We want a folding director's chair for campers, beach-goers and people with small gardens: an armchair with a cloth seat and back that one person can carry to the spot and put up. Plan on 50,000 a year. It has to leave the factory at about €22. Folded, it should be no more than 150 mm thick so that a few fit in a car boot, and it must weigh under 5 kg. It must also stay shut when someone picks it up by one arm. Opening or closing it shouldn't take more than 80 N of push, with no tools and nothing loose to lose in the sand.

It's for adults up to 100 kg. Take 1,000 N on the seat, and it should survive half as much again once without staying bent. People lean back, so allow 250 N on the backrest, and they push up on one arm to stand, so allow 350 N there. The seat should be 430 to 530 mm off the ground, with at least 450 mm clear between the arms. It will live outdoors in rain, salt air and sand, and it will often be put away wet.

We're a tube-furniture shop with a sewing room. We have no press for shaping tube ends and nobody who can weld, so please design around that.

---

**What the loads ask for**

A 1,000 N sitter puts 500 N on each side of the seat. A 250 N lean puts 125 N rearward on each back upright. If the cloth leaves the uprights at 25 degrees, it also pulls each one inward with 125 / tan 25° = 270 N. That inward pull is the harder case for a chair that closes sideways.

**1. Fold sideways, between two rigid sides**

A chair that folds front to back could be thinner, at about three tubes or 75 mm. But its arms must hinge, so the push on an arm and the lean both pass through moving pivots. Folding sideways keeps each side one riveted frame: front leg and arm in one tube, a back post, and a low side rail. Leg centres 545 mm apart leave 506 mm between the 39 mm arm covers.

**2. Two crossed seat frames and four links**

Each seat frame is a U. Its limbs pivot low on one side (177.5 mm up) and carry a seat rail across to the other. Something must also keep the sides upright.

- The obvious answer is to run each limb on to a slider on the opposite leg. That limb would be 643 mm long, and its end would climb from 518 to 818 mm in folding. The front leg starts bending into the arm at 586 mm, so there is no track, and sand would jam a slider anyway.
- Instead, a 172 mm link ties each upper limb to the opposite leg at 450 mm. Everything turns on rivets and nothing slides.

With the limbs at 32 degrees the seat cloth lies at 481 mm. The links rest 12.4 degrees below the horizontal, past dead centre, so the back's inward pull opens the chair further. The taut seat stops the opening.

**3. Let the frames pass each other**

One seat frame runs ahead of the legs and the other behind them. A limb stands 27.3 mm from its leg's axis at the low pivot, but only 13.8 mm from the plane of the legs at the crossing. So it runs 2.4 degrees askew. The two seat frames are the same piece, one turned half round.

**4. Aluminium tube, 25 x 2 mm**

The frames need about 7.1 m of 25 mm tube and 1.1 m of 19 mm tube. In 6061-T6 with a 2 mm wall that is 3.1 kg. Steel with a 1 mm wall would weigh 4.7 kg, and the chair 5.7 kg. A 0.8 mm steel wall would pass on mass, but its worn pivot holes would rust by the sea.

- **Crossing:** 250 N a limb x 272.5 mm = 68 N m. Over 770 mm³ that is about 90 MPa, with the rivet hole on the neutral axis.
- **Seat rail:** the cloth pulls inward with 500 x (220.5 + 272.5) / 137.8 = 1,790 N. I estimate 140 MPa at the rail's middle, and about 210 at the proof load. A 1.5 mm wall has only 614 mm³, which would take that to about 260, past the 240 MPa yield.

**5. Join the sides without welding or pressed ends**

The arm's tail and the side rail's ends are notched to the 25 mm leg and riveted through it. The arm runs on down as the front leg, so 350 N at its middle gives about 39 N m, or 51 MPa. An arm carried only by the post would put 80 N m into that joint. The tail leans 7 degrees: it is deep at its upper rivet and slim below, where a folded link passes.

**6. Links cranked round their neighbours**

The links are 18 x 4 mm S355 strip, zinc plated. Two have one crank and two have a joggle and a step, because the limb lies further in at one corner and further out at the next. The lean pushes a rear link with 270 x 558 / 272.5 / cos 12.4° = 570 N. The stepped link stands 11.3 mm off that line at its bend, which gives about 140 MPa against 355.

**7. A slack back**

As the links pass dead centre, the post tops spread by an estimated 41 mm. A back cut to the open span would have to stretch by that much. This one is 45 mm longer, so the hand should work against friction and weight only; whether sewing tolerances leave those 4 mm has to be worked out. The price is a back that hangs about 64 mm behind the posts.

**8. Friction to keep it shut**

At each crossing a disc spring presses hollowed nylon washers, which fit the skew limbs, with an estimated 600 N. Where washer rubs on washer, the two crossings give 2 x 600 N x 6.9 mm x 0.2 = 1.7 N m. Each rivet also slips against its spring, at a radius of about 3 mm, which adds some 0.7 N m. I estimate that 2.1 N m keeps the pack shut, so the margin is small.

**Making it at 50,000 a year**

The €22 favours repeated pieces, stock hardware and small moulds.

- **Arm frames, side rails, seat frames:** sawn, bent at one radius a piece in the softer T4 temper, aged to T6, drilled in jigs, then anodised. The bends stretch the outer wall by about 25%, which would crack T6. All bends of a piece lie in one plane. Two 3 mm holes drain each side rail.
- **Back posts:** sawn, drilled and anodised, with all holes in one plane.
- **Links:** progressive die. The ribs stop short of the bends.
- **Foot caps and plugs (TPE), saddle washers (PA6):** injection moulded, with draft.
- **Seat, back, arm covers:** die-cut PVC-coated polyester, lock-stitched. The pocket tops are drawn warm, as a flat sheet takes no double curve.
- **Liners and arm pads:** die-cut foam sheet and sawn foam tube.
- **Pivot and cross rivets:** cold headed, because they are longer than stock.
- **Bought:** sixteen shorter 6 mm rivets, flat nylon washers, disc springs and binding tape.

**Assembly**

1. Plug the limb ends. Sew the liners and bindings to the seat, close its sleeves and feed a seat frame through each.
2. Cross the frames with saddle washers and disc springs, and set the two cross rivets.
3. For each side, slide pad and cover onto the arm, rivet arm frame, post and side rail together, then add plug and foot caps.
4. Rivet the limbs to the sides, with washers, free to turn.
5. Rivet on the links with the chair half folded.
6. Slip the back over the posts, then open and fold the chair once.

**Check against the brief**

- **Folded thickness, 150 mm:** met, about 126 mm over the pocket tops.
- **Mass, 5 kg:** met, 4.1 kg.
- **Seat height, 430 to 530 mm:** met, 481 mm unloaded; the sag under a sitter is to be measured.
- **Clear width, 450 mm:** met, 506 mm.
- **1,000 N on the seat, and half again:** not met on paper. The plain tube passes by beam sums. The low pivot rivets are 8 mm thick: by a pessimistic estimate 6 mm ones would start to yield near 1,010 N, and in bending 8 mm carries (8/6)³ = 2.37 times as much, about 2,390 N. A pessimistic estimate has the drilled crossing starting to yield near 780 N. Before release the limbs must be reinforced at the crossing, so that it carries 1,500 N, which adds some mass. The reinforcement's form, and how it shares the bending with the tube, have to be worked out. A proof load on the first samples then decides.
- **250 N lean:** to be tested. The links pass, and the inward pull bends a post with up to 270 N x 286 mm = 77 N m, or 100 MPa in plain tube. But I estimate 11 N m at the arm's tail, where the notched edge first yields at about 12. That is too close, so this edge must be made stronger, and the post's drilled holes worked out, before release.
- **350 N on an arm:** 51 MPa in the arm tube; the riveted joints are to be tested with it.
- **80 N to open or fold:** to be tested; I estimate 30 to 55 N.
- **No tools, nothing loose:** met in folding, as nothing comes off for it, though the back can be pulled up off its posts. Whether wet sand can pull off the pressed foot caps isn't shown yet; try it on samples.
- **Stays shut when lifted:** to be tested. The rivet's setting height matters, as the spring has only 0.7 mm of travel. How much force it loses as the nylon creeps must be worked out.
- **Outdoors:** anodised, plated and plastic surfaces and the drain holes serve it; salt and sand are to be tested. The foot caps and limb plugs are still closed and need drain holes too.
- **€22:** not costed; material, labour and tooling must be added up before release. Identical seat frames, one main tube size and bought rivets serve it.

**Weak spots**

- The rear feet stand straight under the posts. I estimate that the chair tips back from 83 N where EN 1022 asks for 157, so it can't be sold to that standard. Feet about 87 mm further back would only just bring the 157 N, and need a bent post. Our shop can bend the posts, and must do so below the low pivots, out of the limbs' way; the chair grows deeper, the side rails and foot caps have to be refitted, and a tipping test must show whether 87 mm is enough.
- The seat frames' bends pass only about 15 mm over the links. A stretched seat can close that gap and pinch fingers, and a sitter shouldn't drop into the chair. The links must sit lower, so that 25 mm stays free for a finger under full load; their holes, forces and folded fit have to be worked out anew.
- A folded link clears the arm's tail by only about 0.4 mm, and the play of its rivets in their holes can use that up. The lowered links must pass the tail with more room, and the jigs must hold those holes well.

I haven't yet put any of these changes, or the reinforced limbs, into the model that follows. All of them hold up its release, since each prevents a fall or a crushed finger.

design.py (build123d, millimetres) builds the pieces and their assembly, and ends with product, the parts list, where each made piece names the folder of its shop programs. Its other words: bodies: what moves as one, the first standing still; joins: how the copies of a body hold; joints: a tree, each at 0 in the pose drawn; flexible: thin and springy; stops: copies that meet at the end of a range; loops: pins that close a linkage; cables: drawn only; order: each copy with the way it comes from, and how far; show: about six seconds of the product at work; set: formed after fitting; along: threaded on before the wire is fixed; slings: cloth or cord fast to two bodies; bends: pressed aside as the other moves; carries: the load of its use; yearly: how many are made in a year; spec: the ratings, loads, sizes and flows of such a product.

FILE: design.py
"""Side-folding director's chair: two riveted side frames, two crossed seat frames, four links, cloth seat and back."""
from math import asin, atan2, cos, degrees, hypot, pi, radians, sin, sqrt, tan

from build123d import *


# Tubes
TUBE_D = 25
RAIL_D = 19
WALL = 2  # set by the saddles and by the drilled crossing
BEND_R = 50
RAIL_BEND_R = 38

# Side frames; heights are from the floor
LEG_X = 272.5
DEPTH = 460  # front leg to post
POST_TOP = 809
ARM_Z = 636
TAIL_END = 516
TAIL_LEAN = 7  # degrees: the tail is deep at its upper rivet, and slim below, where the folded link passes
TAIL_RIVET_Z = (528, 548)
RAIL_Z = 30
RAIL_END = 114
RAIL_OFFSET = 14  # from a leg's axis to that of the rail's end, which wraps it
RAIL_RIVET_Z = 100
DRAIN_D = 3  # lets the anodising bath and rain out of the side rail
DRAIN_Y = 130
PIVOT_Z = 177.5
LINK_Z = 450

# Seat frames; lengths along a limb are from the crossing. Folded, leg and link together just span pivot to link hole.
LIMB_ANGLE = 32
LIMB_TO_RAIL = 260
LIMB_TO_LINK = 123
LIMB_OVERHANG = 17

# Semi-tubular rivets (JIS B 1215, oval head) and nylon washers
RIVET_D = 6
HOLE_D = 6.2
PIVOT_RIVET_D = 8  # at the low pivots, where the limb stands a whole tube off its leg and bends the rivet
PIVOT_HOLE_D = 8.2
HEAD = (1.75, 0.35)  # across and high, in diameters of the shank
ROLL = (1.6, 0.23)
ROLL_STOCK = 0.7  # diameters of shank that the roll takes
HOLLOW = 0.5  # the tail's bore reaches so far under the roll, so that the links ride on solid steel
WASHER_BORE = 6.4
PIVOT_WASHER_BORE = 8.4
WASHER_D = 16
WASHER_T = 2
END_PLAY = 0.3  # outlasts the swelling of wet nylon

# Disc springs (to DIN 2093) press each crossing through nylon saddle washers; their friction keeps the folded chair shut
SADDLE_D = 19
SADDLE_H = 4
SADDLE_LAND = 0.8  # the rim is straight so far, and drafted above
DISC_D = 18
DISC_BORE = 6.2
DISC_T = 0.7
DISC_FREE = 1.4
DISC_FITTED = 1.0
DISC_SET = 0.8  # the room that the rivet leaves it; tubes and nylon give the rest

# Links; places are from the hole at the leg
LINK_W = 18
LINK_T = 4  # set by the stepped link's offset
LINK_BEND_R = 6
SLOPED_CRANK = (12, 28)  # near the leg, to leave room where the seat frame's bend passes over the link
JOGGLE = (12, 26, 5.5)  # from, to and rise: it lifts the stepped link over the arm's tail when folded
STEP = (122, 158)
SLOPED_RIB = (35, 156)
STEPPED_RIB = (33, 115)
RIB_TOP = 5
RIB_H = 3

# Caps and plugs
DRAFT = 1
SOLE = 3
CAP_H = 23
CAP_D = 29
CAP_EDGE_R = 3
GRIP = 0.6  # of the caps on the tube
CAP_RING_R = 0.3  # two beads in the cap's bore
CAP_RING_Z = (12, 18)
PLUG_HEAD = 2
PLUG_EDGE_R = 1.2
PLUG_L = 12  # stops short of the pivot rivet
PLUG_GRIP = 1.2  # of its ribs in the tube
PLUG_WALL = 2
PLUG_RIBS = 12
PLUG_RIB_W = 3
PLUG_RIB_H = 1
LEAD_IN = 0.6

# Cloth and foam
CLOTH_T = 1
SEAM_GAP = 0.1
SEAM_SET_IN = 40  # tube centre to the seam of its sleeve
SEAM_LAP = 14
STITCH_ROWS = (2, 9)  # from the seam inward
THREAD_D = 0.8
CREASE_R = 5
TAPE_T = 0.5
BINDING_W = 10  # on each face of the cloth
SEAT_DEPTH = 346
SEAT_DROP = 5  # the web lies so far under the rails' centres
LINER_T = 2
LINER_FLANK = 24  # from the rail toward the seam
BACK_H = 167
BACK_SLACK = 45  # its length over the open span: more than the posts' tops spread when the links pass centre
BACK_BOW = 45  # degrees that the pockets turn rearward on the posts: the slack lies at the ends, and the middle is flat
SHOULDER_R = 17  # of the back's upper corners
POCKET_SLOPE = 20  # degrees that a pocket's top edge falls from its seam
POCKET_TOP_H = 30  # laps that edge by 10 or more
POCKET_TOP_L = 37  # from the post to the end of the top binding
PAD_D = 38
PAD_L = 330
PAD_START = 52
PAD_BORE = 24  # grips 25 mm tube
COVER_BORE = 37  # squeezes the pad
COVER_LAP = 30  # degrees

# Sizes that follow from these
TUBE_R = TUBE_D / 2
FRONT, REAR = -DEPTH / 2, DEPTH / 2
RAIL_REACH = DEPTH - 2 * RAIL_OFFSET
LEG_HOLES = (RAIL_RIVET_Z, LINK_Z)  # the low pivot's hole is wider
FRAME_GRIP = TUBE_R + RAIL_OFFSET + RAIL_D / 2  # the rail's rivets and the tail's upper one are alike
TAIL_SLOPE = tan(radians(TAIL_LEAN))
TAIL_OFFSET = FRAME_GRIP - TUBE_R - TUBE_R * hypot(1, TAIL_SLOPE) - TAIL_SLOPE * ROLL[0] * RIVET_D / 2
ARM_CORNERS = [Vector(0, 0, SOLE), Vector(0, 0, ARM_Z), *(Vector(0, DEPTH - TAIL_OFFSET + TAIL_SLOPE * (TAIL_RIVET_Z[1] - z), z) for z in (ARM_Z, TAIL_END))]

LIMB_TO_PIVOT = LEG_X / cos(radians(LIMB_ANGLE))
LIMB_END = -LIMB_TO_PIVOT - LIMB_OVERHANG
LIMB_HOLES = (-LIMB_TO_PIVOT, 0, LIMB_TO_LINK)
CROSS_Z = PIVOT_Z + LEG_X * tan(radians(LIMB_ANGLE))
# A limb passes a whole tube ahead of its leg but only half a tube ahead at the crossing, so it runs a little askew.
SKEW = (TUBE_D + WASHER_T) / 2 / LIMB_TO_PIVOT
LIMB_R = TUBE_R * hypot(1, SKEW) + SKEW * WASHER_D / 2  # from a limb's axis to the face of its washer
SADDLE_FACE = LIMB_R + WASHER_T / 2  # from a limb's axis to the flat face of a saddle washer


def limb_y(length):
    """How far a limb stands behind its leg, at that length from the crossing."""
    return SKEW * length - LIMB_R - WASHER_T / 2


def on_limb(length):
    return Vector(length * cos(radians(LIMB_ANGLE)), 0, CROSS_Z + length * sin(radians(LIMB_ANGLE)))


LOW_PIN, CROSS_PIN, LIMB_PIN = (on_limb(length) for length in LIMB_HOLES)
LEG_PIN = Vector(LEG_X, 0, LINK_Z)
SEAT_RAIL = on_limb(LIMB_TO_RAIL)
LINK_L = (LEG_PIN - LIMB_PIN).length
SLOPED_RISE, STEPPED_RISE = (LIMB_R + way * limb_y(LIMB_TO_LINK) - TUBE_R for way in (-1, 1))
SLOPED_CRANKS = [(*SLOPED_CRANK, SLOPED_RISE)]
STEPPED_CRANKS = [JOGGLE, (*STEP, STEPPED_RISE - JOGGLE[2])]
FOLDED_ANGLE = 90 - degrees(asin((LINK_W / 2 + TUBE_R) / LIMB_TO_LINK)) / 2  # a link's end meets the other limb
FOLD = 2 * (FOLDED_ANGLE - LIMB_ANGLE)
ON_FLOOR = (Align.CENTER, Align.CENTER, Align.MIN)


def bent_tube(corners, d, wall, radius):
    with BuildPart() as tube:
        with BuildLine() as centre_line:
            FilletPolyline(corners, radius=radius)
        with BuildSketch(Plane(corners[0], z_dir=Vector(corners[1]) - Vector(corners[0]))):
            Circle(d / 2)
            Circle(d / 2 - wall, mode=Mode.SUBTRACT)
        sweep(path=centre_line.line)
    return tube.part


def cross_holes(places, y=0, reach=TUBE_D, d=HOLE_D):
    """Rivet holes from front to back at (x, z), so far to each side of y."""
    with BuildPart() as holes:
        with BuildSketch(Plane.XZ.offset(-y)):
            with Locations(places):
                Circle(d / 2)
        extrude(amount=reach, both=True)
    return holes.part


def make_arm_frame():
    with BuildPart() as arm:
        add(bent_tube(ARM_CORNERS, TUBE_D, WALL, BEND_R))
        with Locations((0, DEPTH)):
            Cylinder(TUBE_R, POST_TOP, align=ON_FLOOR, mode=Mode.SUBTRACT)  # the saddle is notched, not pressed
        add(cross_holes([(0, z) for z in LEG_HOLES]), mode=Mode.SUBTRACT)
        add(cross_holes([(0, PIVOT_Z)], d=PIVOT_HOLE_D), mode=Mode.SUBTRACT)
        add(cross_holes([(0, z) for z in TAIL_RIVET_Z], y=DEPTH), mode=Mode.SUBTRACT)
    return arm.part


def make_back_post():
    with BuildPart() as post:
        with BuildSketch(Plane.XY.offset(SOLE)):
            Circle(TUBE_R)
            Circle(TUBE_R - WALL, mode=Mode.SUBTRACT)
        extrude(amount=POST_TOP - SOLE)
        add(cross_holes([(0, z) for z in LEG_HOLES + TAIL_RIVET_Z]), mode=Mode.SUBTRACT)
        add(cross_holes([(0, PIVOT_Z)], d=PIVOT_HOLE_D), mode=Mode.SUBTRACT)
    return post.part


def make_side_rail():
    y = RAIL_REACH / 2
    with BuildPart() as rail:
        add(bent_tube([(0, -y, RAIL_END), (0, -y, RAIL_Z), (0, y, RAIL_Z), (0, y, RAIL_END)], RAIL_D, WALL, RAIL_BEND_R))
        with Locations((0, FRONT), (0, REAR)):
            Cylinder(TUBE_R, PIVOT_Z, align=ON_FLOOR, mode=Mode.SUBTRACT)  # the saddles are notched, not pressed
        add(cross_holes([(0, RAIL_RIVET_Z)], reach=DEPTH), mode=Mode.SUBTRACT)
        with Locations((0, -DRAIN_Y, RAIL_Z - RAIL_D / 2), (0, DRAIN_Y, RAIL_Z - RAIL_D / 2)):
            Cylinder(DRAIN_D / 2, RAIL_D / 2, mode=Mode.SUBTRACT)
    return rail.part


SEAT_FRAME_CORNERS = [Vector(x, y + limb_y(x)) for x, y in ((LIMB_END, FRONT), (LIMB_TO_RAIL, FRONT), (LIMB_TO_RAIL, REAR), (LIMB_END, REAR))]


def make_seat_frame():
    with BuildPart() as frame:
        add(bent_tube(SEAT_FRAME_CORNERS, TUBE_D, WALL, BEND_R))
        add(cross_holes([(x, 0) for x in LIMB_HOLES[1:]], reach=DEPTH), mode=Mode.SUBTRACT)
        add(cross_holes([(LIMB_HOLES[0], 0)], reach=DEPTH, d=PIVOT_HOLE_D), mode=Mode.SUBTRACT)
    return frame.part


def folded_section(steps, thickness, start=(0, 0)):
    """A strip that leaves start along x. Each step is a straight, a turn to the left and its radius at mid-thickness."""
    with BuildSketch() as section:
        with BuildLine() as middle:
            at, way = Vector(start), Vector(1, 0)
            for straight, turn, radius in steps:
                at = Line(at, at + way * straight) @ 1
                if turn:
                    arc = JernArc(at, way, radius, turn)
                    at, way = arc @ 1, arc % 1
        for edge in middle.edges():
            trace(edge, thickness)
    return section.sketch


def link_steps(cranks):
    steps, at, radius = [], -LINK_W / 2, LINK_BEND_R + LINK_T / 2
    for start, end, rise in cranks:
        angle = degrees(atan2(rise, end - start))
        cut = radius * tan(radians(abs(angle) / 2))
        steps += [(start - cut - at, angle, radius), (hypot(rise, end - start) - 2 * cut, -angle, radius)]
        at = end + cut
    return steps + [(LINK_L + LINK_W / 2 - at, 0, 0)]


def link(cranks, rib):
    with BuildPart() as strip:
        extrude(Plane.XZ * folded_section(link_steps(cranks), LINK_T, (-LINK_W / 2, 0)), amount=LINK_W, both=True)
        with BuildSketch():
            with Locations((LINK_L / 2, 0)):
                SlotCenterToCenter(LINK_L, LINK_W)
            with Locations((0, 0), (LINK_L, 0)):
                Circle(HOLE_D / 2, mode=Mode.SUBTRACT)
        extrude(amount=TUBE_D, both=True, mode=Mode.INTERSECT)
        for face, mode in ((LINK_T / 2, Mode.ADD), (-LINK_T / 2, Mode.SUBTRACT)):
            with BuildSketch(Plane((sum(rib) / 2, 0, cranks[0][2] + face))):
                SlotOverall(rib[1] - rib[0], RIB_TOP + 2 * RIB_H)
            extrude(amount=RIB_H, taper=45, mode=mode)
    return strip.part


def make_sloped_link():
    """Front left and rear right: the limb lies further into the chair than the leg."""
    return link(SLOPED_CRANKS, SLOPED_RIB)


def make_stepped_link():
    """Front right and rear left: the limb lies further out than the leg."""
    return link(STEPPED_CRANKS, STEPPED_RIB)


def make_foot_cap():
    with BuildPart() as cap:
        with BuildSketch(Plane.XZ):
            with BuildLine():
                rim = CAP_D / 2 - (CAP_H - CAP_EDGE_R) * tan(radians(DRAFT))
                Polyline((CAP_D / 2, CAP_EDGE_R), (rim, CAP_H), (0, CAP_H), (0, 0), (CAP_D / 2 - CAP_EDGE_R, 0))
                RadiusArc((CAP_D / 2, CAP_EDGE_R), (CAP_D / 2 - CAP_EDGE_R, 0), CAP_EDGE_R)
            make_face()
        revolve()
        with Locations((0, 0, CAP_H)):
            CounterSinkHole(TUBE_R - GRIP / 2, TUBE_R - GRIP / 2 + LEAD_IN, CAP_H - SOLE, 60)
        with Locations([(0, 0, z) for z in CAP_RING_Z]):
            Torus(TUBE_R - GRIP / 2, CAP_RING_R)
    return cap.part


def make_tube_plug():
    crest = TUBE_R - WALL + PLUG_GRIP / 2  # grips the bore of 25 mm tube
    shank = crest - PLUG_RIB_H
    with BuildPart() as plug:
        with BuildSketch():
            Circle(shank)
            with PolarLocations(crest, PLUG_RIBS):
                Rectangle(4 * PLUG_RIB_H, PLUG_RIB_W)
        extrude(amount=-PLUG_L, taper=DRAFT)
        with BuildSketch(Plane.XZ):
            Polygon((0, 0), (0, -PLUG_L), (shank, -PLUG_L), (crest, 4 * LEAD_IN - PLUG_L), (crest, 0), align=None)
        revolve(mode=Mode.INTERSECT)
        with Locations((0, 0, -PLUG_L)):
            bore = shank - PLUG_WALL
            Cone(bore, bore - PLUG_L * tan(radians(DRAFT)), PLUG_L, align=ON_FLOOR, mode=Mode.SUBTRACT)
        Cylinder(TUBE_R, PLUG_HEAD, align=ON_FLOOR)
        fillet(plug.edges().sort_by(Axis.Z)[-1], PLUG_EDGE_R)
    return plug.part


def sleeve_steps(web, inside_r, drop):
    """The end of a cloth: the web as far as the seam, up to the tube, round it, back to the seam, and the lap under the web."""
    r, low = inside_r + CLOTH_T / 2, drop + CLOTH_T + SEAM_GAP
    rise = degrees(asin(r / hypot(SEAM_SET_IN, drop)) + atan2(drop, SEAM_SET_IN))
    back = degrees(asin(r / hypot(SEAM_SET_IN, low)) - atan2(low, SEAM_SET_IN))
    upper_cut, lower_cut = (CREASE_R * tan(radians(turn / 2)) for turn in (rise, back))
    return [
        (web - upper_cut, rise, CREASE_R),
        (sqrt(SEAM_SET_IN**2 + drop**2 - r**2) - upper_cut, -180 - rise - back, r),
        (sqrt(SEAM_SET_IN**2 + low**2 - r**2) - lower_cut, back, CREASE_R),
        (SEAM_LAP - lower_cut, 0, 0),
    ]


SEAT_STEPS = sleeve_steps(SEAT_RAIL.X - SEAM_SET_IN, TUBE_R + LINER_T, SEAT_DROP)
SEAT_RISE, SEAT_WRAP = SEAT_STEPS[0][1], SEAT_STEPS[1][1]
LINER_L = SEAT_DEPTH - 2 * BINDING_W
LINER_START = (-LINER_FLANK, TUBE_R + LINER_T / 2)
LINER_STEPS = [(LINER_FLANK, SEAT_WRAP, LINER_START[1]), (LINER_FLANK, 0, 0)]

# The back, from its middle: a flat, the bow, and a pocket that is symmetric about its seam and has room for the binding
POCKET_R = TUBE_R + TAPE_T + SEAM_GAP
BOW_TO_POST = Vector(SEAM_LAP + CLOTH_T + SEAM_SET_IN, -(CLOTH_T + SEAM_GAP) / 2)
POST_AHEAD = BOW_TO_POST.rotate(Axis.Z, BACK_BOW)
BOW_R = (BACK_SLACK / 2 - BOW_TO_POST.X + POST_AHEAD.X) / (radians(BACK_BOW) - sin(radians(BACK_BOW)))
BACK_FLAT = LEG_X - POST_AHEAD.X - BOW_R * sin(radians(BACK_BOW))
BACK_SAG = BOW_R * (1 - cos(radians(BACK_BOW))) + POST_AHEAD.Y
BACK_STEPS = [(BACK_FLAT, BACK_BOW, BOW_R), *sleeve_steps(BOW_TO_POST.X - SEAM_SET_IN, POCKET_R, BOW_TO_POST.Y)]
POCKET_FLANK = BACK_STEPS[1][1]
POCKET = Pos(LEG_X, BACK_H / 2 + TAPE_T, BACK_SAG) * Rot(Y=-BACK_BOW) * Rot(X=-90)  # a pocket top's place on the back
# A pocket top's shoulder lies on the rounded edge of the post's plug
SHOULDER_X = POCKET_R + 2 * CLOTH_T - SHOULDER_R
SHOULDER_Z = POST_TOP + PLUG_HEAD - PLUG_EDGE_R - sqrt((SHOULDER_R - CLOTH_T - PLUG_EDGE_R) ** 2 - (TUBE_R - PLUG_EDGE_R - SHOULDER_X) ** 2)
BACK_TOP = SHOULDER_Z + SHOULDER_R - TAPE_T

COVER_R = (COVER_BORE + CLOTH_T) / 2
COVER_RAMP = (CLOTH_T + SEAM_GAP + CLOTH_T * tan(radians(COVER_LAP))) / (1 / cos(radians(COVER_LAP)) - 1)  # lifts the cover's end onto its beginning
COVER_START = (-CLOTH_T, -COVER_R)
COVER_STEPS = [
    (CLOTH_T, 360 - COVER_LAP, COVER_R),
    (COVER_RAMP * tan(radians(COVER_LAP)) - CLOTH_T / cos(radians(COVER_LAP)), COVER_LAP, COVER_R - COVER_RAMP),
    (CLOTH_T, COVER_LAP, COVER_R + CLOTH_T + SEAM_GAP),
    (CLOTH_T, 0, 0),
]


def make_seat():
    with BuildPart() as seat:
        extrude(Plane.XZ * folded_section(SEAT_STEPS, CLOTH_T), amount=SEAT_DEPTH / 2, both=True)
        mirror(about=Plane.YZ)
    return seat.part


def make_back():
    with BuildPart() as back:
        extrude(Plane.XZ * folded_section(BACK_STEPS, CLOTH_T), amount=BACK_H / 2, both=True)
        split(bisect_by=Plane(POCKET * Pos(-SEAM_SET_IN, 0, -TAPE_T) * Rot(Y=POCKET_SLOPE)), keep=Keep.BOTTOM)
        mirror(about=Plane.YZ)
    return back.part


def make_binding(steps):
    """Woven tape, folded over a cloth's cut edge at y = 0 from end to end, and caught in both seams."""
    groove = CLOTH_T + 2 * SEAM_GAP
    with BuildPart() as tape:
        extrude(Plane.XZ.offset(TAPE_T) * folded_section(steps, groove + 2 * TAPE_T), amount=BINDING_W + TAPE_T, dir=(0, 1, 0))
        extrude(Plane.XZ * folded_section(steps, groove), amount=BINDING_W, dir=(0, 1, 0), mode=Mode.SUBTRACT)
        mirror(about=Plane.YZ)
    return tape.part


def make_top_binding():
    """It runs through both seams of the back and ends at the pocket tops."""
    with BuildPart() as tape:
        add(make_binding(BACK_STEPS))
        split(bisect_by=Plane(POCKET * Pos(X=-POCKET_TOP_L) * Rot(Y=90)), keep=Keep.BOTTOM)
        split(bisect_by=Plane.YZ)
        mirror(about=Plane.YZ)
    return tape.part


def make_sleeve_liner():
    with BuildPart() as liner:  # foam sheet, sewn to the flat seat; the sleeve opens to 40 mm for threading
        extrude(Plane.XZ * folded_section(LINER_STEPS, LINER_T, LINER_START), amount=LINER_L / 2, both=True)
    return liner.part


def pocket_shape(inset, length=POCKET_TOP_L, height=POCKET_TOP_H):
    """The back's upper corner, so far inside its skin. The post stands on the z axis, the seam lies toward -x, and the top at z = 0."""
    r, flank = POCKET_R + 2 * CLOTH_T - inset, radians(POCKET_FLANK)
    touch_x, touch_y, end_y = -r * sin(flank), r * cos(flank), (r - length * sin(flank)) / cos(flank)
    with BuildPart() as corner:
        with BuildSketch():
            with BuildLine():
                Polyline((touch_x, touch_y), (-length, end_y), (-length, -end_y), (touch_x, -touch_y))
                ThreePointArc((touch_x, -touch_y), (r, 0), (touch_x, touch_y))
            make_face()
        extrude(amount=height, dir=(0, 0, -1))
        with BuildSketch(Plane.XZ):
            with Locations((r + 0.01, -inset)):
                RectangleRounded(4 * length, 2 * height, SHOULDER_R - inset, align=Align.MAX)
        extrude(amount=TUBE_D, both=True, mode=Mode.INTERSECT)
    return corner.part


def make_pocket_top():
    with BuildPart() as top:  # a hood that is sewn over the pocket, as a folded sheet takes no double curve
        add(pocket_shape(0))
        add(pocket_shape(CLOTH_T), mode=Mode.SUBTRACT)
    return top.part


def make_arm_pad():
    with BuildPart() as pad:
        with BuildSketch():
            Circle(PAD_D / 2)
            Circle(PAD_BORE / 2, mode=Mode.SUBTRACT)
        extrude(amount=PAD_L / 2, both=True)
    return pad.part


def make_arm_cover():
    with BuildPart() as cover:
        extrude(Plane.XZ * folded_section(COVER_STEPS, CLOTH_T, COVER_START), amount=PAD_L / 2, both=True)
    return cover.part


def make_washer(bore=WASHER_BORE):
    with BuildPart() as washer:
        Cylinder(WASHER_D / 2, WASHER_T, align=ON_FLOOR)
        Hole(bore / 2)
    return washer.part


def make_saddle_washer():
    """Its hollow fits 25 mm tube and slopes with the limb's skew, so that its flat face stands square to the rivet."""
    with BuildPart() as washer:
        Cylinder(SADDLE_D / 2, SADDLE_LAND, align=ON_FLOOR)
        extrude(washer.faces().sort_by(Axis.Z)[-1], SADDLE_H - SADDLE_LAND, taper=DRAFT)
        Hole(WASHER_BORE / 2)
        with Locations(Plane((0, 0, SADDLE_FACE), z_dir=(0, 1, SKEW))):
            Cylinder(TUBE_R, 2 * SADDLE_D, mode=Mode.SUBTRACT)
    return washer.part


def make_disc_spring():
    with BuildPart() as disc:  # at its fitted height
        with BuildSketch(Plane.XZ):
            Polygon((DISC_BORE / 2, DISC_FITTED - DISC_T), (DISC_D / 2, 0), (DISC_D / 2, DISC_T), (DISC_BORE / 2, DISC_FITTED), align=None)
        revolve()
    return disc.part

def make_rivet(grip, d=RIVET_D):
    """As set: the head bears on z = 0, the tail is rolled over at z = grip."""
    r, bore = d / 2, d / 3
    head_r, head_h, roll_r, roll_h = HEAD[0] * r, HEAD[1] * d, ROLL[0] * r, ROLL[1] * d
    with BuildPart() as rivet:
        with BuildSketch(Plane.XZ):
            with BuildLine():
                TangentArc((0, -head_h), (head_r, 0), tangent=(1, 0))
                Polyline((head_r, 0), (r, 0), (r, grip), (roll_r, grip))
                ThreePointArc((roll_r, grip), ((roll_r + bore) / 2, grip + roll_h), (bore, grip))
                Polyline((bore, grip), (bore, grip - HOLLOW), (0, grip - HOLLOW), (0, -head_h))
            make_face()
        revolve()
    return rivet.part


# Each kind of rivet is set at its own grip
CROSS_HEAD = SADDLE_FACE + TUBE_R * hypot(1, SKEW) + SKEW * HEAD[0] * RIVET_D / 2  # from the middle of a crossing to where the head bears on its limb
CROSS_ROLL = 2 * SADDLE_FACE + DISC_SET
TAIL_GRIP = FRAME_GRIP - TAIL_SLOPE * (TAIL_RIVET_Z[1] - TAIL_RIVET_Z[0])
PIVOT_GRIP = TUBE_D + WASHER_T + 2 * LIMB_R + END_PLAY
CROSS_GRIP = CROSS_HEAD + CROSS_ROLL
LEG_GRIP = TUBE_D + WASHER_T + LINK_T + END_PLAY
LIMB_GRIP = 2 * LIMB_R + WASHER_T + LINK_T + END_PLAY

LEGS = ((FRONT, 1), (REAR, -1))  # where a leg stands, and which way from it the chair's middle lies
HALVES = (Rot(), Rot(Z=180))

def inward(pin, y, way, by):
    """On a pin's axis, so far from y toward the middle of the chair, and pointing there."""
    return Pos(pin.X, y + way * by, pin.Z) * Rot(X=-90 * way)


def on_post(side):
    """At the foot of a post, with x pointing from the seam of the back's pocket to the post."""
    return Pos(side * LEG_X, REAR) * Rot(Z=90 - side * (90 + BACK_BOW))


if __name__ == "__main__":
    arm_frame, back_post, side_rail, seat_frame = make_arm_frame(), make_back_post(), make_side_rail(), make_seat_frame()
    sloped_link, stepped_link, foot_cap, tube_plug = make_sloped_link(), make_stepped_link(), make_foot_cap(), make_tube_plug()
    arm_pad, arm_cover, sleeve_liner, pocket_top, washer = make_arm_pad(), make_arm_cover(), make_sleeve_liner(), make_pocket_top(), make_washer()
    frame_rivet, tail_rivet, cross_rivet, leg_rivet, limb_rivet = map(make_rivet, (FRAME_GRIP, TAIL_GRIP, CROSS_GRIP, LEG_GRIP, LIMB_GRIP))
    pivot_rivet, pivot_washer = make_rivet(PIVOT_GRIP, PIVOT_RIVET_D), make_washer(PIVOT_WASHER_BORE)
    seat_binding, saddle_washer, disc_spring = make_binding(SEAT_STEPS), make_saddle_washer(), make_disc_spring()

    sides = (-LEG_X, LEG_X)
    crossed = [half * Pos(CROSS_PIN) * Rot(Y=-LIMB_ANGLE) for half in HALVES]
    limb_ends = [Plane(SEAT_FRAME_CORNERS[k], z_dir=(-1, -SKEW, 0)).location for k in (0, -1)]
    saddle_seats = [Plane((0, y + limb_y(0) + way * SADDLE_FACE, 0), x_dir=(0, 0, 1), z_dir=(0, -way, 0)).location for y, way in ((FRONT, 1), (REAR, 1), (REAR, -1))]
    stepped_at, sloped_at = (Plane(LEG_PIN + (0, y + way * (TUBE_R + WASHER_T + LINK_T / 2), 0), x_dir=LIMB_PIN - LEG_PIN, z_dir=(0, way, 0)).location for y, way in LEGS)
    frame_pins = [(FRONT, 1, RAIL_RIVET_Z), (REAR, -1, RAIL_RIVET_Z), (REAR, -1, TAIL_RIVET_Z[1])]
    pad_y, link_y = FRONT + PAD_START + PAD_L / 2, limb_y(LIMB_TO_LINK)
    seat_at = Pos(Z=SEAT_RAIL.Z - SEAT_DROP)
    back_at = Pos(0, REAR + BACK_SAG, BACK_TOP - BACK_H / 2) * Rot(X=90)

    assembly = Compound(children=[
        *[Pos(x, FRONT) * arm_frame for x in sides],  # Arm frame
        *[Pos(x, REAR) * back_post for x in sides],  # Back post
        *[Pos(x, 0) * side_rail for x in sides],  # Side rail
        *[place * seat_frame for place in crossed],  # Seat frame
        *[half * stepped_at * stepped_link for half in HALVES],  # Stepped link
        *[half * sloped_at * sloped_link for half in HALVES],  # Sloped link
        *[Pos(x, y) * foot_cap for x in sides for y in (FRONT, REAR)],  # Foot cap
        *[place * end * tube_plug for place in crossed for end in limb_ends],  # Tube plug
        *[Pos(x, REAR, POST_TOP) * tube_plug for x in sides],  # Tube plug
        *[Pos(x, pad_y, ARM_Z) * Rot(X=90) * arm_pad for x in sides],  # Arm pad
        *[Pos(x, pad_y, ARM_Z) * arm_cover for x in sides],  # Arm cover
        seat_at * make_seat(),  # Seat-1
        *[half * seat_at * Pos(Y=-SEAT_DEPTH / 2) * seat_binding for half in HALVES],  # Seat binding
        *[half * Pos(SEAT_RAIL) * Rot(Y=-SEAT_RISE) * sleeve_liner for half in HALVES],  # Sleeve liner
        back_at * make_back(),  # Back-1
        back_at * Pos(Y=-BACK_H / 2) * make_binding(BACK_STEPS),  # Back binding-1
        back_at * Pos(Y=BACK_H / 2) * Rot(Z=180) * make_top_binding(),  # Top binding-1
        *[on_post(side) * Pos(Z=BACK_TOP + TAPE_T) * pocket_top for side in (-1, 1)],  # Pocket top
        *[inward(Vector(x, 0, z), y, way, -TUBE_R) * frame_rivet for x in sides for y, way, z in frame_pins],  # Frame rivet
        *[inward(Vector(x, 0, TAIL_RIVET_Z[0]), REAR, -1, -TUBE_R) * tail_rivet for x in sides],  # Tail rivet
        *[half * inward(LOW_PIN, y, way, by) * pivot_rivet for half in HALVES for (y, way), by in zip(LEGS, (TUBE_R - PIVOT_GRIP, -TUBE_R))],  # Pivot rivet
        *[inward(CROSS_PIN, y, way, -CROSS_HEAD) * cross_rivet for y, way in LEGS],  # Cross rivet
        *[half * inward(LEG_PIN, y, way, -TUBE_R) * leg_rivet for half in HALVES for y, way in LEGS],  # Leg rivet
        *[half * inward(LIMB_PIN, y + link_y, way, -LIMB_R) * limb_rivet for half in HALVES for y, way in LEGS],  # Limb rivet
        *[half * inward(LOW_PIN, y, -1, TUBE_R) * pivot_washer for half in HALVES for y, _ in LEGS],  # Pivot washer
        *[half * inward(LEG_PIN, y, way, TUBE_R) * washer for half in HALVES for y, way in LEGS],  # Washer
        *[half * inward(LIMB_PIN, y + link_y, way, LIMB_R) * washer for half in HALVES for y, way in LEGS],  # Washer
        *[place * seat * saddle_washer for place in crossed for seat in saddle_seats],  # Saddle washer
        *[inward(CROSS_PIN, y, way, CROSS_ROLL - DISC_FITTED) * disc_spring for y, way in LEGS],  # Disc spring
    ])


UP, DOWN, TO_FRONT, TO_REAR, TO_LEFT, TO_RIGHT = [0, 0, 1], [0, 0, -1], [0, -1, 0], [0, 1, 0], [-1, 0, 0], [1, 0, 0]
TUBE, STRIP, WIRE = ("aluminium 6061-T6", "aluminium"), ("structural steel S355", "zinc steel"), ("cold-heading steel C10C", "zinc steel")
CLOTH, FOAM = ("fabric", "#cbc3bc fabric"), ("foam", "#b8961e foam")  # PVC-coated polyester and closed-cell EVA
BLACK = ("TPE", "black plastic")
MADE = {
    "Arm frame": TUBE, "Back post": TUBE, "Side rail": TUBE, "Seat frame": TUBE,
    "Stepped link": STRIP, "Sloped link": STRIP,
    "Pivot rivet": WIRE, "Cross rivet": WIRE,  # longer than stock rivets
    "Foot cap": BLACK, "Tube plug": BLACK, "Saddle washer": ("PA6", "black plastic"),
    "Seat": CLOTH, "Back": CLOTH, "Pocket top": CLOTH, "Arm cover": CLOTH,
    "Sleeve liner": FOAM, "Arm pad": FOAM,
}
RIVETS = {"Frame rivet": FRAME_GRIP, "Tail rivet": TAIL_GRIP, "Leg rivet": LEG_GRIP, "Limb rivet": LIMB_GRIP}
BINDINGS = ["Seat binding-1", "Seat binding-2"], ["Back binding-1", "Top binding-1"]
SET_STEEL = {"material": WIRE[0], "finish": WIRE[1], "set": True}
LEFT_LEGS, RIGHT_LEGS = ["Arm frame-1", "Back post-1"], ["Arm frame-2", "Back post-2"]


def copies(piece, *numbers):
    return [f"{piece}-{n}" for n in numbers]


def joined(piece, how, others):
    """Each copy of the piece, in turn, to the next of the others."""
    return [[f"{piece}-{n}", other, how] for n, other in enumerate(others, 1)]


def axis_at(pin, side, y):
    return {"at": [side * pin.X, y, pin.Z], "axis": [0, 1, 0]}


def hinge(name, on, moves, axis, **more):
    return {"name": name, "type": "hinge", "on": on, "moves": moves, **axis, **more}


def stitch_row(body, start, way, length):
    return {"d": THREAD_D, "finish": "#b3a9a0 fabric", "through": [[body, start, way], [body, Vector(start) + Vector(way) * length, way]]}


def put(names, way, travel):
    return {"put": names, "from": way, "travel": travel}


def side_steps(n):
    return [
        {"put": [f"Arm frame-{n}"]},
        {"put": [f"Arm pad-{n}"], "along": f"Arm frame-{n}"},
        {"put": [f"Arm cover-{n}"], "along": f"Arm pad-{n}"},
        put([f"Back post-{n}"], TO_REAR, 40),
        put([f"Side rail-{n}"], DOWN, 130),
        put([f"Frame rivet-{3 * n - 2}"], TO_FRONT, 50),
        put([*copies("Frame rivet", 3 * n - 1, 3 * n), f"Tail rivet-{n}"], TO_REAR, 50),
        put([f"Tube plug-{4 + n}"], UP, 30),
        put(copies("Foot cap", 2 * n - 1, 2 * n), DOWN, 30),
    ]


def down_limb(side):
    return [-side * cos(radians(LIMB_ANGLE)), -side * SKEW, -sin(radians(LIMB_ANGLE))]


product = {
    "name": "Folding director's chair",
    "yearly": 50000,
    "pieces": {
        **{name: {"folder": name.lower().replace(" ", "_"), "material": material, "finish": finish, "set": name.endswith("rivet")} for name, (material, finish) in MADE.items()},
        **{name: {"bought": f"semi-tubular rivet {RIVET_D} x {grip + ROLL_STOCK * RIVET_D:.0f}, oval head JIS B 1215, set at {grip:.1f}", **SET_STEEL}
           for name, grip in RIVETS.items()},
        **{name: {"bought": "woven polyester binding tape, from the roll", "material": CLOTH[0], "finish": CLOTH[1]} for name in ("Seat binding", "Back binding", "Top binding")},
        "Washer": {"bought": f"nylon washer {WASHER_BORE} x {WASHER_D} x {WASHER_T}", "material": "PA6", "finish": "black plastic"},
        "Pivot washer": {"bought": f"nylon washer {PIVOT_WASHER_BORE} x {WASHER_D} x {WASHER_T}", "material": "PA6", "finish": "black plastic"},
        "Disc spring": {"bought": f"disc spring DIN 2093 {DISC_D} x {DISC_BORE} x {DISC_T}, free height {DISC_FREE}", "material": "stainless spring steel 301", "flexible": True},
    },
    "bodies": {
        "left side": [],
        "right side": [*RIGHT_LEGS, "Side rail-2", "Arm pad-2", "Arm cover-2", "Pocket top-2", "Tube plug-6", *copies("Foot cap", 3, 4),
                       *copies("Frame rivet", 4, 5, 6), "Tail rivet-2", *copies("Pivot rivet", 3, 4), *copies("Leg rivet", 1, 2), *copies("Pivot washer", 3, 4), *copies("Washer", 1, 2)],
        "fore frame": ["Seat frame-1", "Back-1", *BINDINGS[1], "Sleeve liner-1", *copies("Tube plug", 1, 2),
                       *copies("Cross rivet", 1, 2), *copies("Limb rivet", 1, 2), *copies("Washer", 5, 6), *copies("Saddle washer", 1, 2, 3), "Disc spring-2"],
        "aft frame": ["Seat frame-2", "Sleeve liner-2", *copies("Tube plug", 3, 4), *copies("Limb rivet", 3, 4), *copies("Washer", 7, 8),
                      *copies("Saddle washer", 4, 5, 6), "Disc spring-1"],
        "front right link": ["Stepped link-1"],
        "rear right link": ["Sloped link-1"],
        "rear left link": ["Stepped link-2"],
        "front left link": ["Sloped link-2"],
    },
    "joins": [
        # Each rivet is listed with one of its pieces: frame and tail rivets clamp both, the others are pivots
        *joined("Frame rivet", "stake", [tube for n in (1, 2) for tube in copies("Side rail", n, n) + copies("Arm frame", n)]),
        *joined("Tail rivet", "stake", copies("Arm frame", 1, 2)),
        *joined("Pivot rivet", "stake", LEFT_LEGS + RIGHT_LEGS[::-1]),
        *joined("Leg rivet", "stake", RIGHT_LEGS + LEFT_LEGS[::-1]),
        *joined("Limb rivet", "stake", copies("Seat frame", 1, 1, 2, 2)),
        *joined("Cross rivet", "stake", copies("Seat frame", 1, 1)),
        *joined("Tube plug", "press", copies("Seat frame", 1, 1, 2, 2) + copies("Back post", 1, 2)),
        *joined("Foot cap", "press", LEFT_LEGS + RIGHT_LEGS),
        *joined("Arm pad", "press", copies("Arm frame", 1, 2)),
        *joined("Arm cover", "press", copies("Arm pad", 1, 2)),
        *joined("Sleeve liner", "sew", copies("Seat", 1, 1)),
        *joined("Sleeve liner", "rests", copies("Seat frame", 1, 2)),
        *joined("Seat binding", "sew", copies("Seat", 1, 1)),
        *([tape, "Back-1", "sew"] for tape in BINDINGS[1]),
        *joined("Pocket top", "sew", copies("Back", 1, 1)),
        *joined("Pocket top", "rests", copies("Tube plug", 5, 6)),
    ],
    "joints": [
        hinge("left pivot", "left side", "fore frame", axis_at(LOW_PIN, 1, FRONT)),
        hinge("fold", "fore frame", "aft frame", axis_at(CROSS_PIN, 1, FRONT), range=[0, FOLD], holds_by=copies("Saddle washer", 1, 5), lifted=True),  # in use the sides tilt and slide on the floor
        hinge("right pivot", "aft frame", "right side", axis_at(LOW_PIN, -1, FRONT)),
        hinge("front right", "right side", "front right link", axis_at(LEG_PIN, 1, FRONT)),
        hinge("rear right", "right side", "rear right link", axis_at(LEG_PIN, 1, REAR)),
        hinge("rear left", "left side", "rear left link", axis_at(LEG_PIN, -1, REAR)),
        hinge("front left", "left side", "front left link", axis_at(LEG_PIN, -1, FRONT)),
    ],
    "loops": [
        {"between": ["front right link", "fore frame"], **axis_at(LIMB_PIN, 1, FRONT)},
        {"between": ["rear right link", "fore frame"], **axis_at(LIMB_PIN, 1, REAR)},
        {"between": ["rear left link", "aft frame"], **axis_at(LIMB_PIN, -1, REAR)},
        {"between": ["front left link", "aft frame"], **axis_at(LIMB_PIN, -1, FRONT)},
    ],
    # The taut seat stops the opening; weight, the crossings' friction and, under a lean, the links past dead centre keep it open. Folded, their ends meet the other seat frame.
    "stops": [{"joint": "fold", "at": FOLD, "between": ["Stepped link-1", "Seat frame-2"]}],
    "slings": [
        *([cloth, "fore frame", "aft frame"] for cloth in ("Seat-1", *BINDINGS[0])),
        *([cloth, "left side", "right side"] for cloth in ("Back-1", *BINDINGS[1])),
    ],
    "bends": [  # slack cloth, with no spring in it, is pushed aside: the back by the rising seat frames, the seat by the closing arms
        *([cloth, frame] for cloth in ("Back-1", "Back binding-1") for frame in copies("Seat frame", 1, 2)),
        *([cloth, arm] for cloth in ("Seat-1", *BINDINGS[0]) for arm in copies("Arm frame", 1, 2)),
    ],
    "cables": [  # no cables: two rows of lockstitch close each sleeve and pocket; bindings, liners, pocket tops and arm covers are sewn too
        *(stitch_row(body, (side * (SEAT_RAIL.X - SEAM_SET_IN - row), -SEAT_DEPTH / 2, SEAT_RAIL.Z - SEAT_DROP + CLOTH_T / 2), TO_REAR, SEAT_DEPTH)
          for body, side in (("fore frame", 1), ("aft frame", -1)) for row in STITCH_ROWS),
        *(stitch_row(body, (on_post(side) * Pos(-SEAM_SET_IN - row, -side * CLOTH_T, BACK_TOP)).position, DOWN, BACK_H)
          for body, side in (("right side", 1), ("left side", -1)) for row in STITCH_ROWS),
    ],
    "order": [
        {"put": ["Seat frame-1"]},
        put(copies("Tube plug", 1, 2), down_limb(1), 30),
        {"group": "seat", "steps": [
            {"put": ["Seat-1"]},
            put(copies("Sleeve liner", 1, 2), TO_FRONT, SEAT_DEPTH),
            put(["Seat binding-1"], TO_FRONT, 20),
            put(["Seat binding-2"], TO_REAR, 20),
        ]},
        {"put": ["@seat"], "along": "Seat frame-1"},
        put(copies("Saddle washer", 1, 2), TO_REAR, 20),
        {"group": "aft", "steps": [{"put": ["Seat frame-2"]}, put(copies("Tube plug", 3, 4), down_limb(-1), 30), put(copies("Saddle washer", 4, 5), TO_FRONT, 20)]},
        {"put": ["@aft"], "along": "Sleeve liner-2"},
        put(["Saddle washer-6"], TO_REAR, 20),
        put(["Saddle washer-3"], TO_FRONT, 20),
        put(["Disc spring-1"], TO_REAR, 20),
        put(["Disc spring-2"], TO_FRONT, 20),
        put(["Cross rivet-1"], TO_FRONT, 70),
        put(["Cross rivet-2"], TO_REAR, 70),
        {"group": "left", "steps": side_steps(1)},
        put(["@left"], TO_LEFT, 80),
        put(copies("Pivot washer", 1, 2), TO_LEFT, 60),
        put(["Pivot rivet-1"], TO_FRONT, 70),
        put(["Pivot rivet-2"], TO_REAR, 70),
        {"group": "right", "steps": side_steps(2)},
        put(["@right"], TO_RIGHT, 80),
        put(copies("Pivot washer", 3, 4), TO_RIGHT, 60),
        put(["Pivot rivet-3"], TO_REAR, 70),
        put(["Pivot rivet-4"], TO_FRONT, 70),
        # The links are riveted with the chair half folded
        {"put": ["Stepped link-1"], "path": [[0, 100, 0], [250, 0, 0]]},
        {"put": ["Sloped link-1"], "path": [[0, -100, 0], [250, 0, 0]]},
        {"put": ["Stepped link-2"], "path": [[0, -100, 0], [-250, 0, 0]]},
        {"put": ["Sloped link-2"], "path": [[0, 100, 0], [-250, 0, 0]]},
        put(copies("Washer", 1, 2), TO_RIGHT, 60),
        put(copies("Washer", 3, 4), TO_LEFT, 60),
        put(copies("Washer", 5, 6, 7, 8), UP, 500),
        put(copies("Leg rivet", 1, 4) + copies("Limb rivet", 1, 4), TO_FRONT, 50),
        put(copies("Leg rivet", 2, 3) + copies("Limb rivet", 2, 3), TO_REAR, 50),
        {"group": "back", "steps": [{"put": ["Back-1"]}, put(["Back binding-1"], DOWN, 20), put(["Top binding-1"], UP, 20), put(copies("Pocket top", 1, 2), UP, 40)]},
        put(["@back"], UP, BACK_H + 10),
    ],
    "show": [{"move": {"fold": FOLD}, "seconds": 3}, {"move": {"fold": 0}, "seconds": 3}],
    "carries": [{"on": ["Seat-1"], "newtons": 1000}],
    "spec": {
        "size": [590, 550, 820],  # over the limbs' ends; 570 over the legs; the slack back bellies 24 beyond the frame
        "grams": 4100,
        "use": "outdoor",
        "loads": [
            {"on": "Arm frame-2", "newtons": 350, "way": DOWN, "at": [LEG_X, 0, ARM_Z]},  # a hand, as the sitter gets up
            {"on": "Back post-2", "newtons": 125, "way": TO_REAR, "at": [LEG_X, REAR, BACK_TOP - BACK_H / 2]},  # half of a sitter's lean
            {"on": "Back post-1", "newtons": 270, "way": TO_RIGHT, "at": [-LEG_X, REAR, BACK_TOP - BACK_H / 2]},  # the back's inward pull in that lean
        ],
    },
}
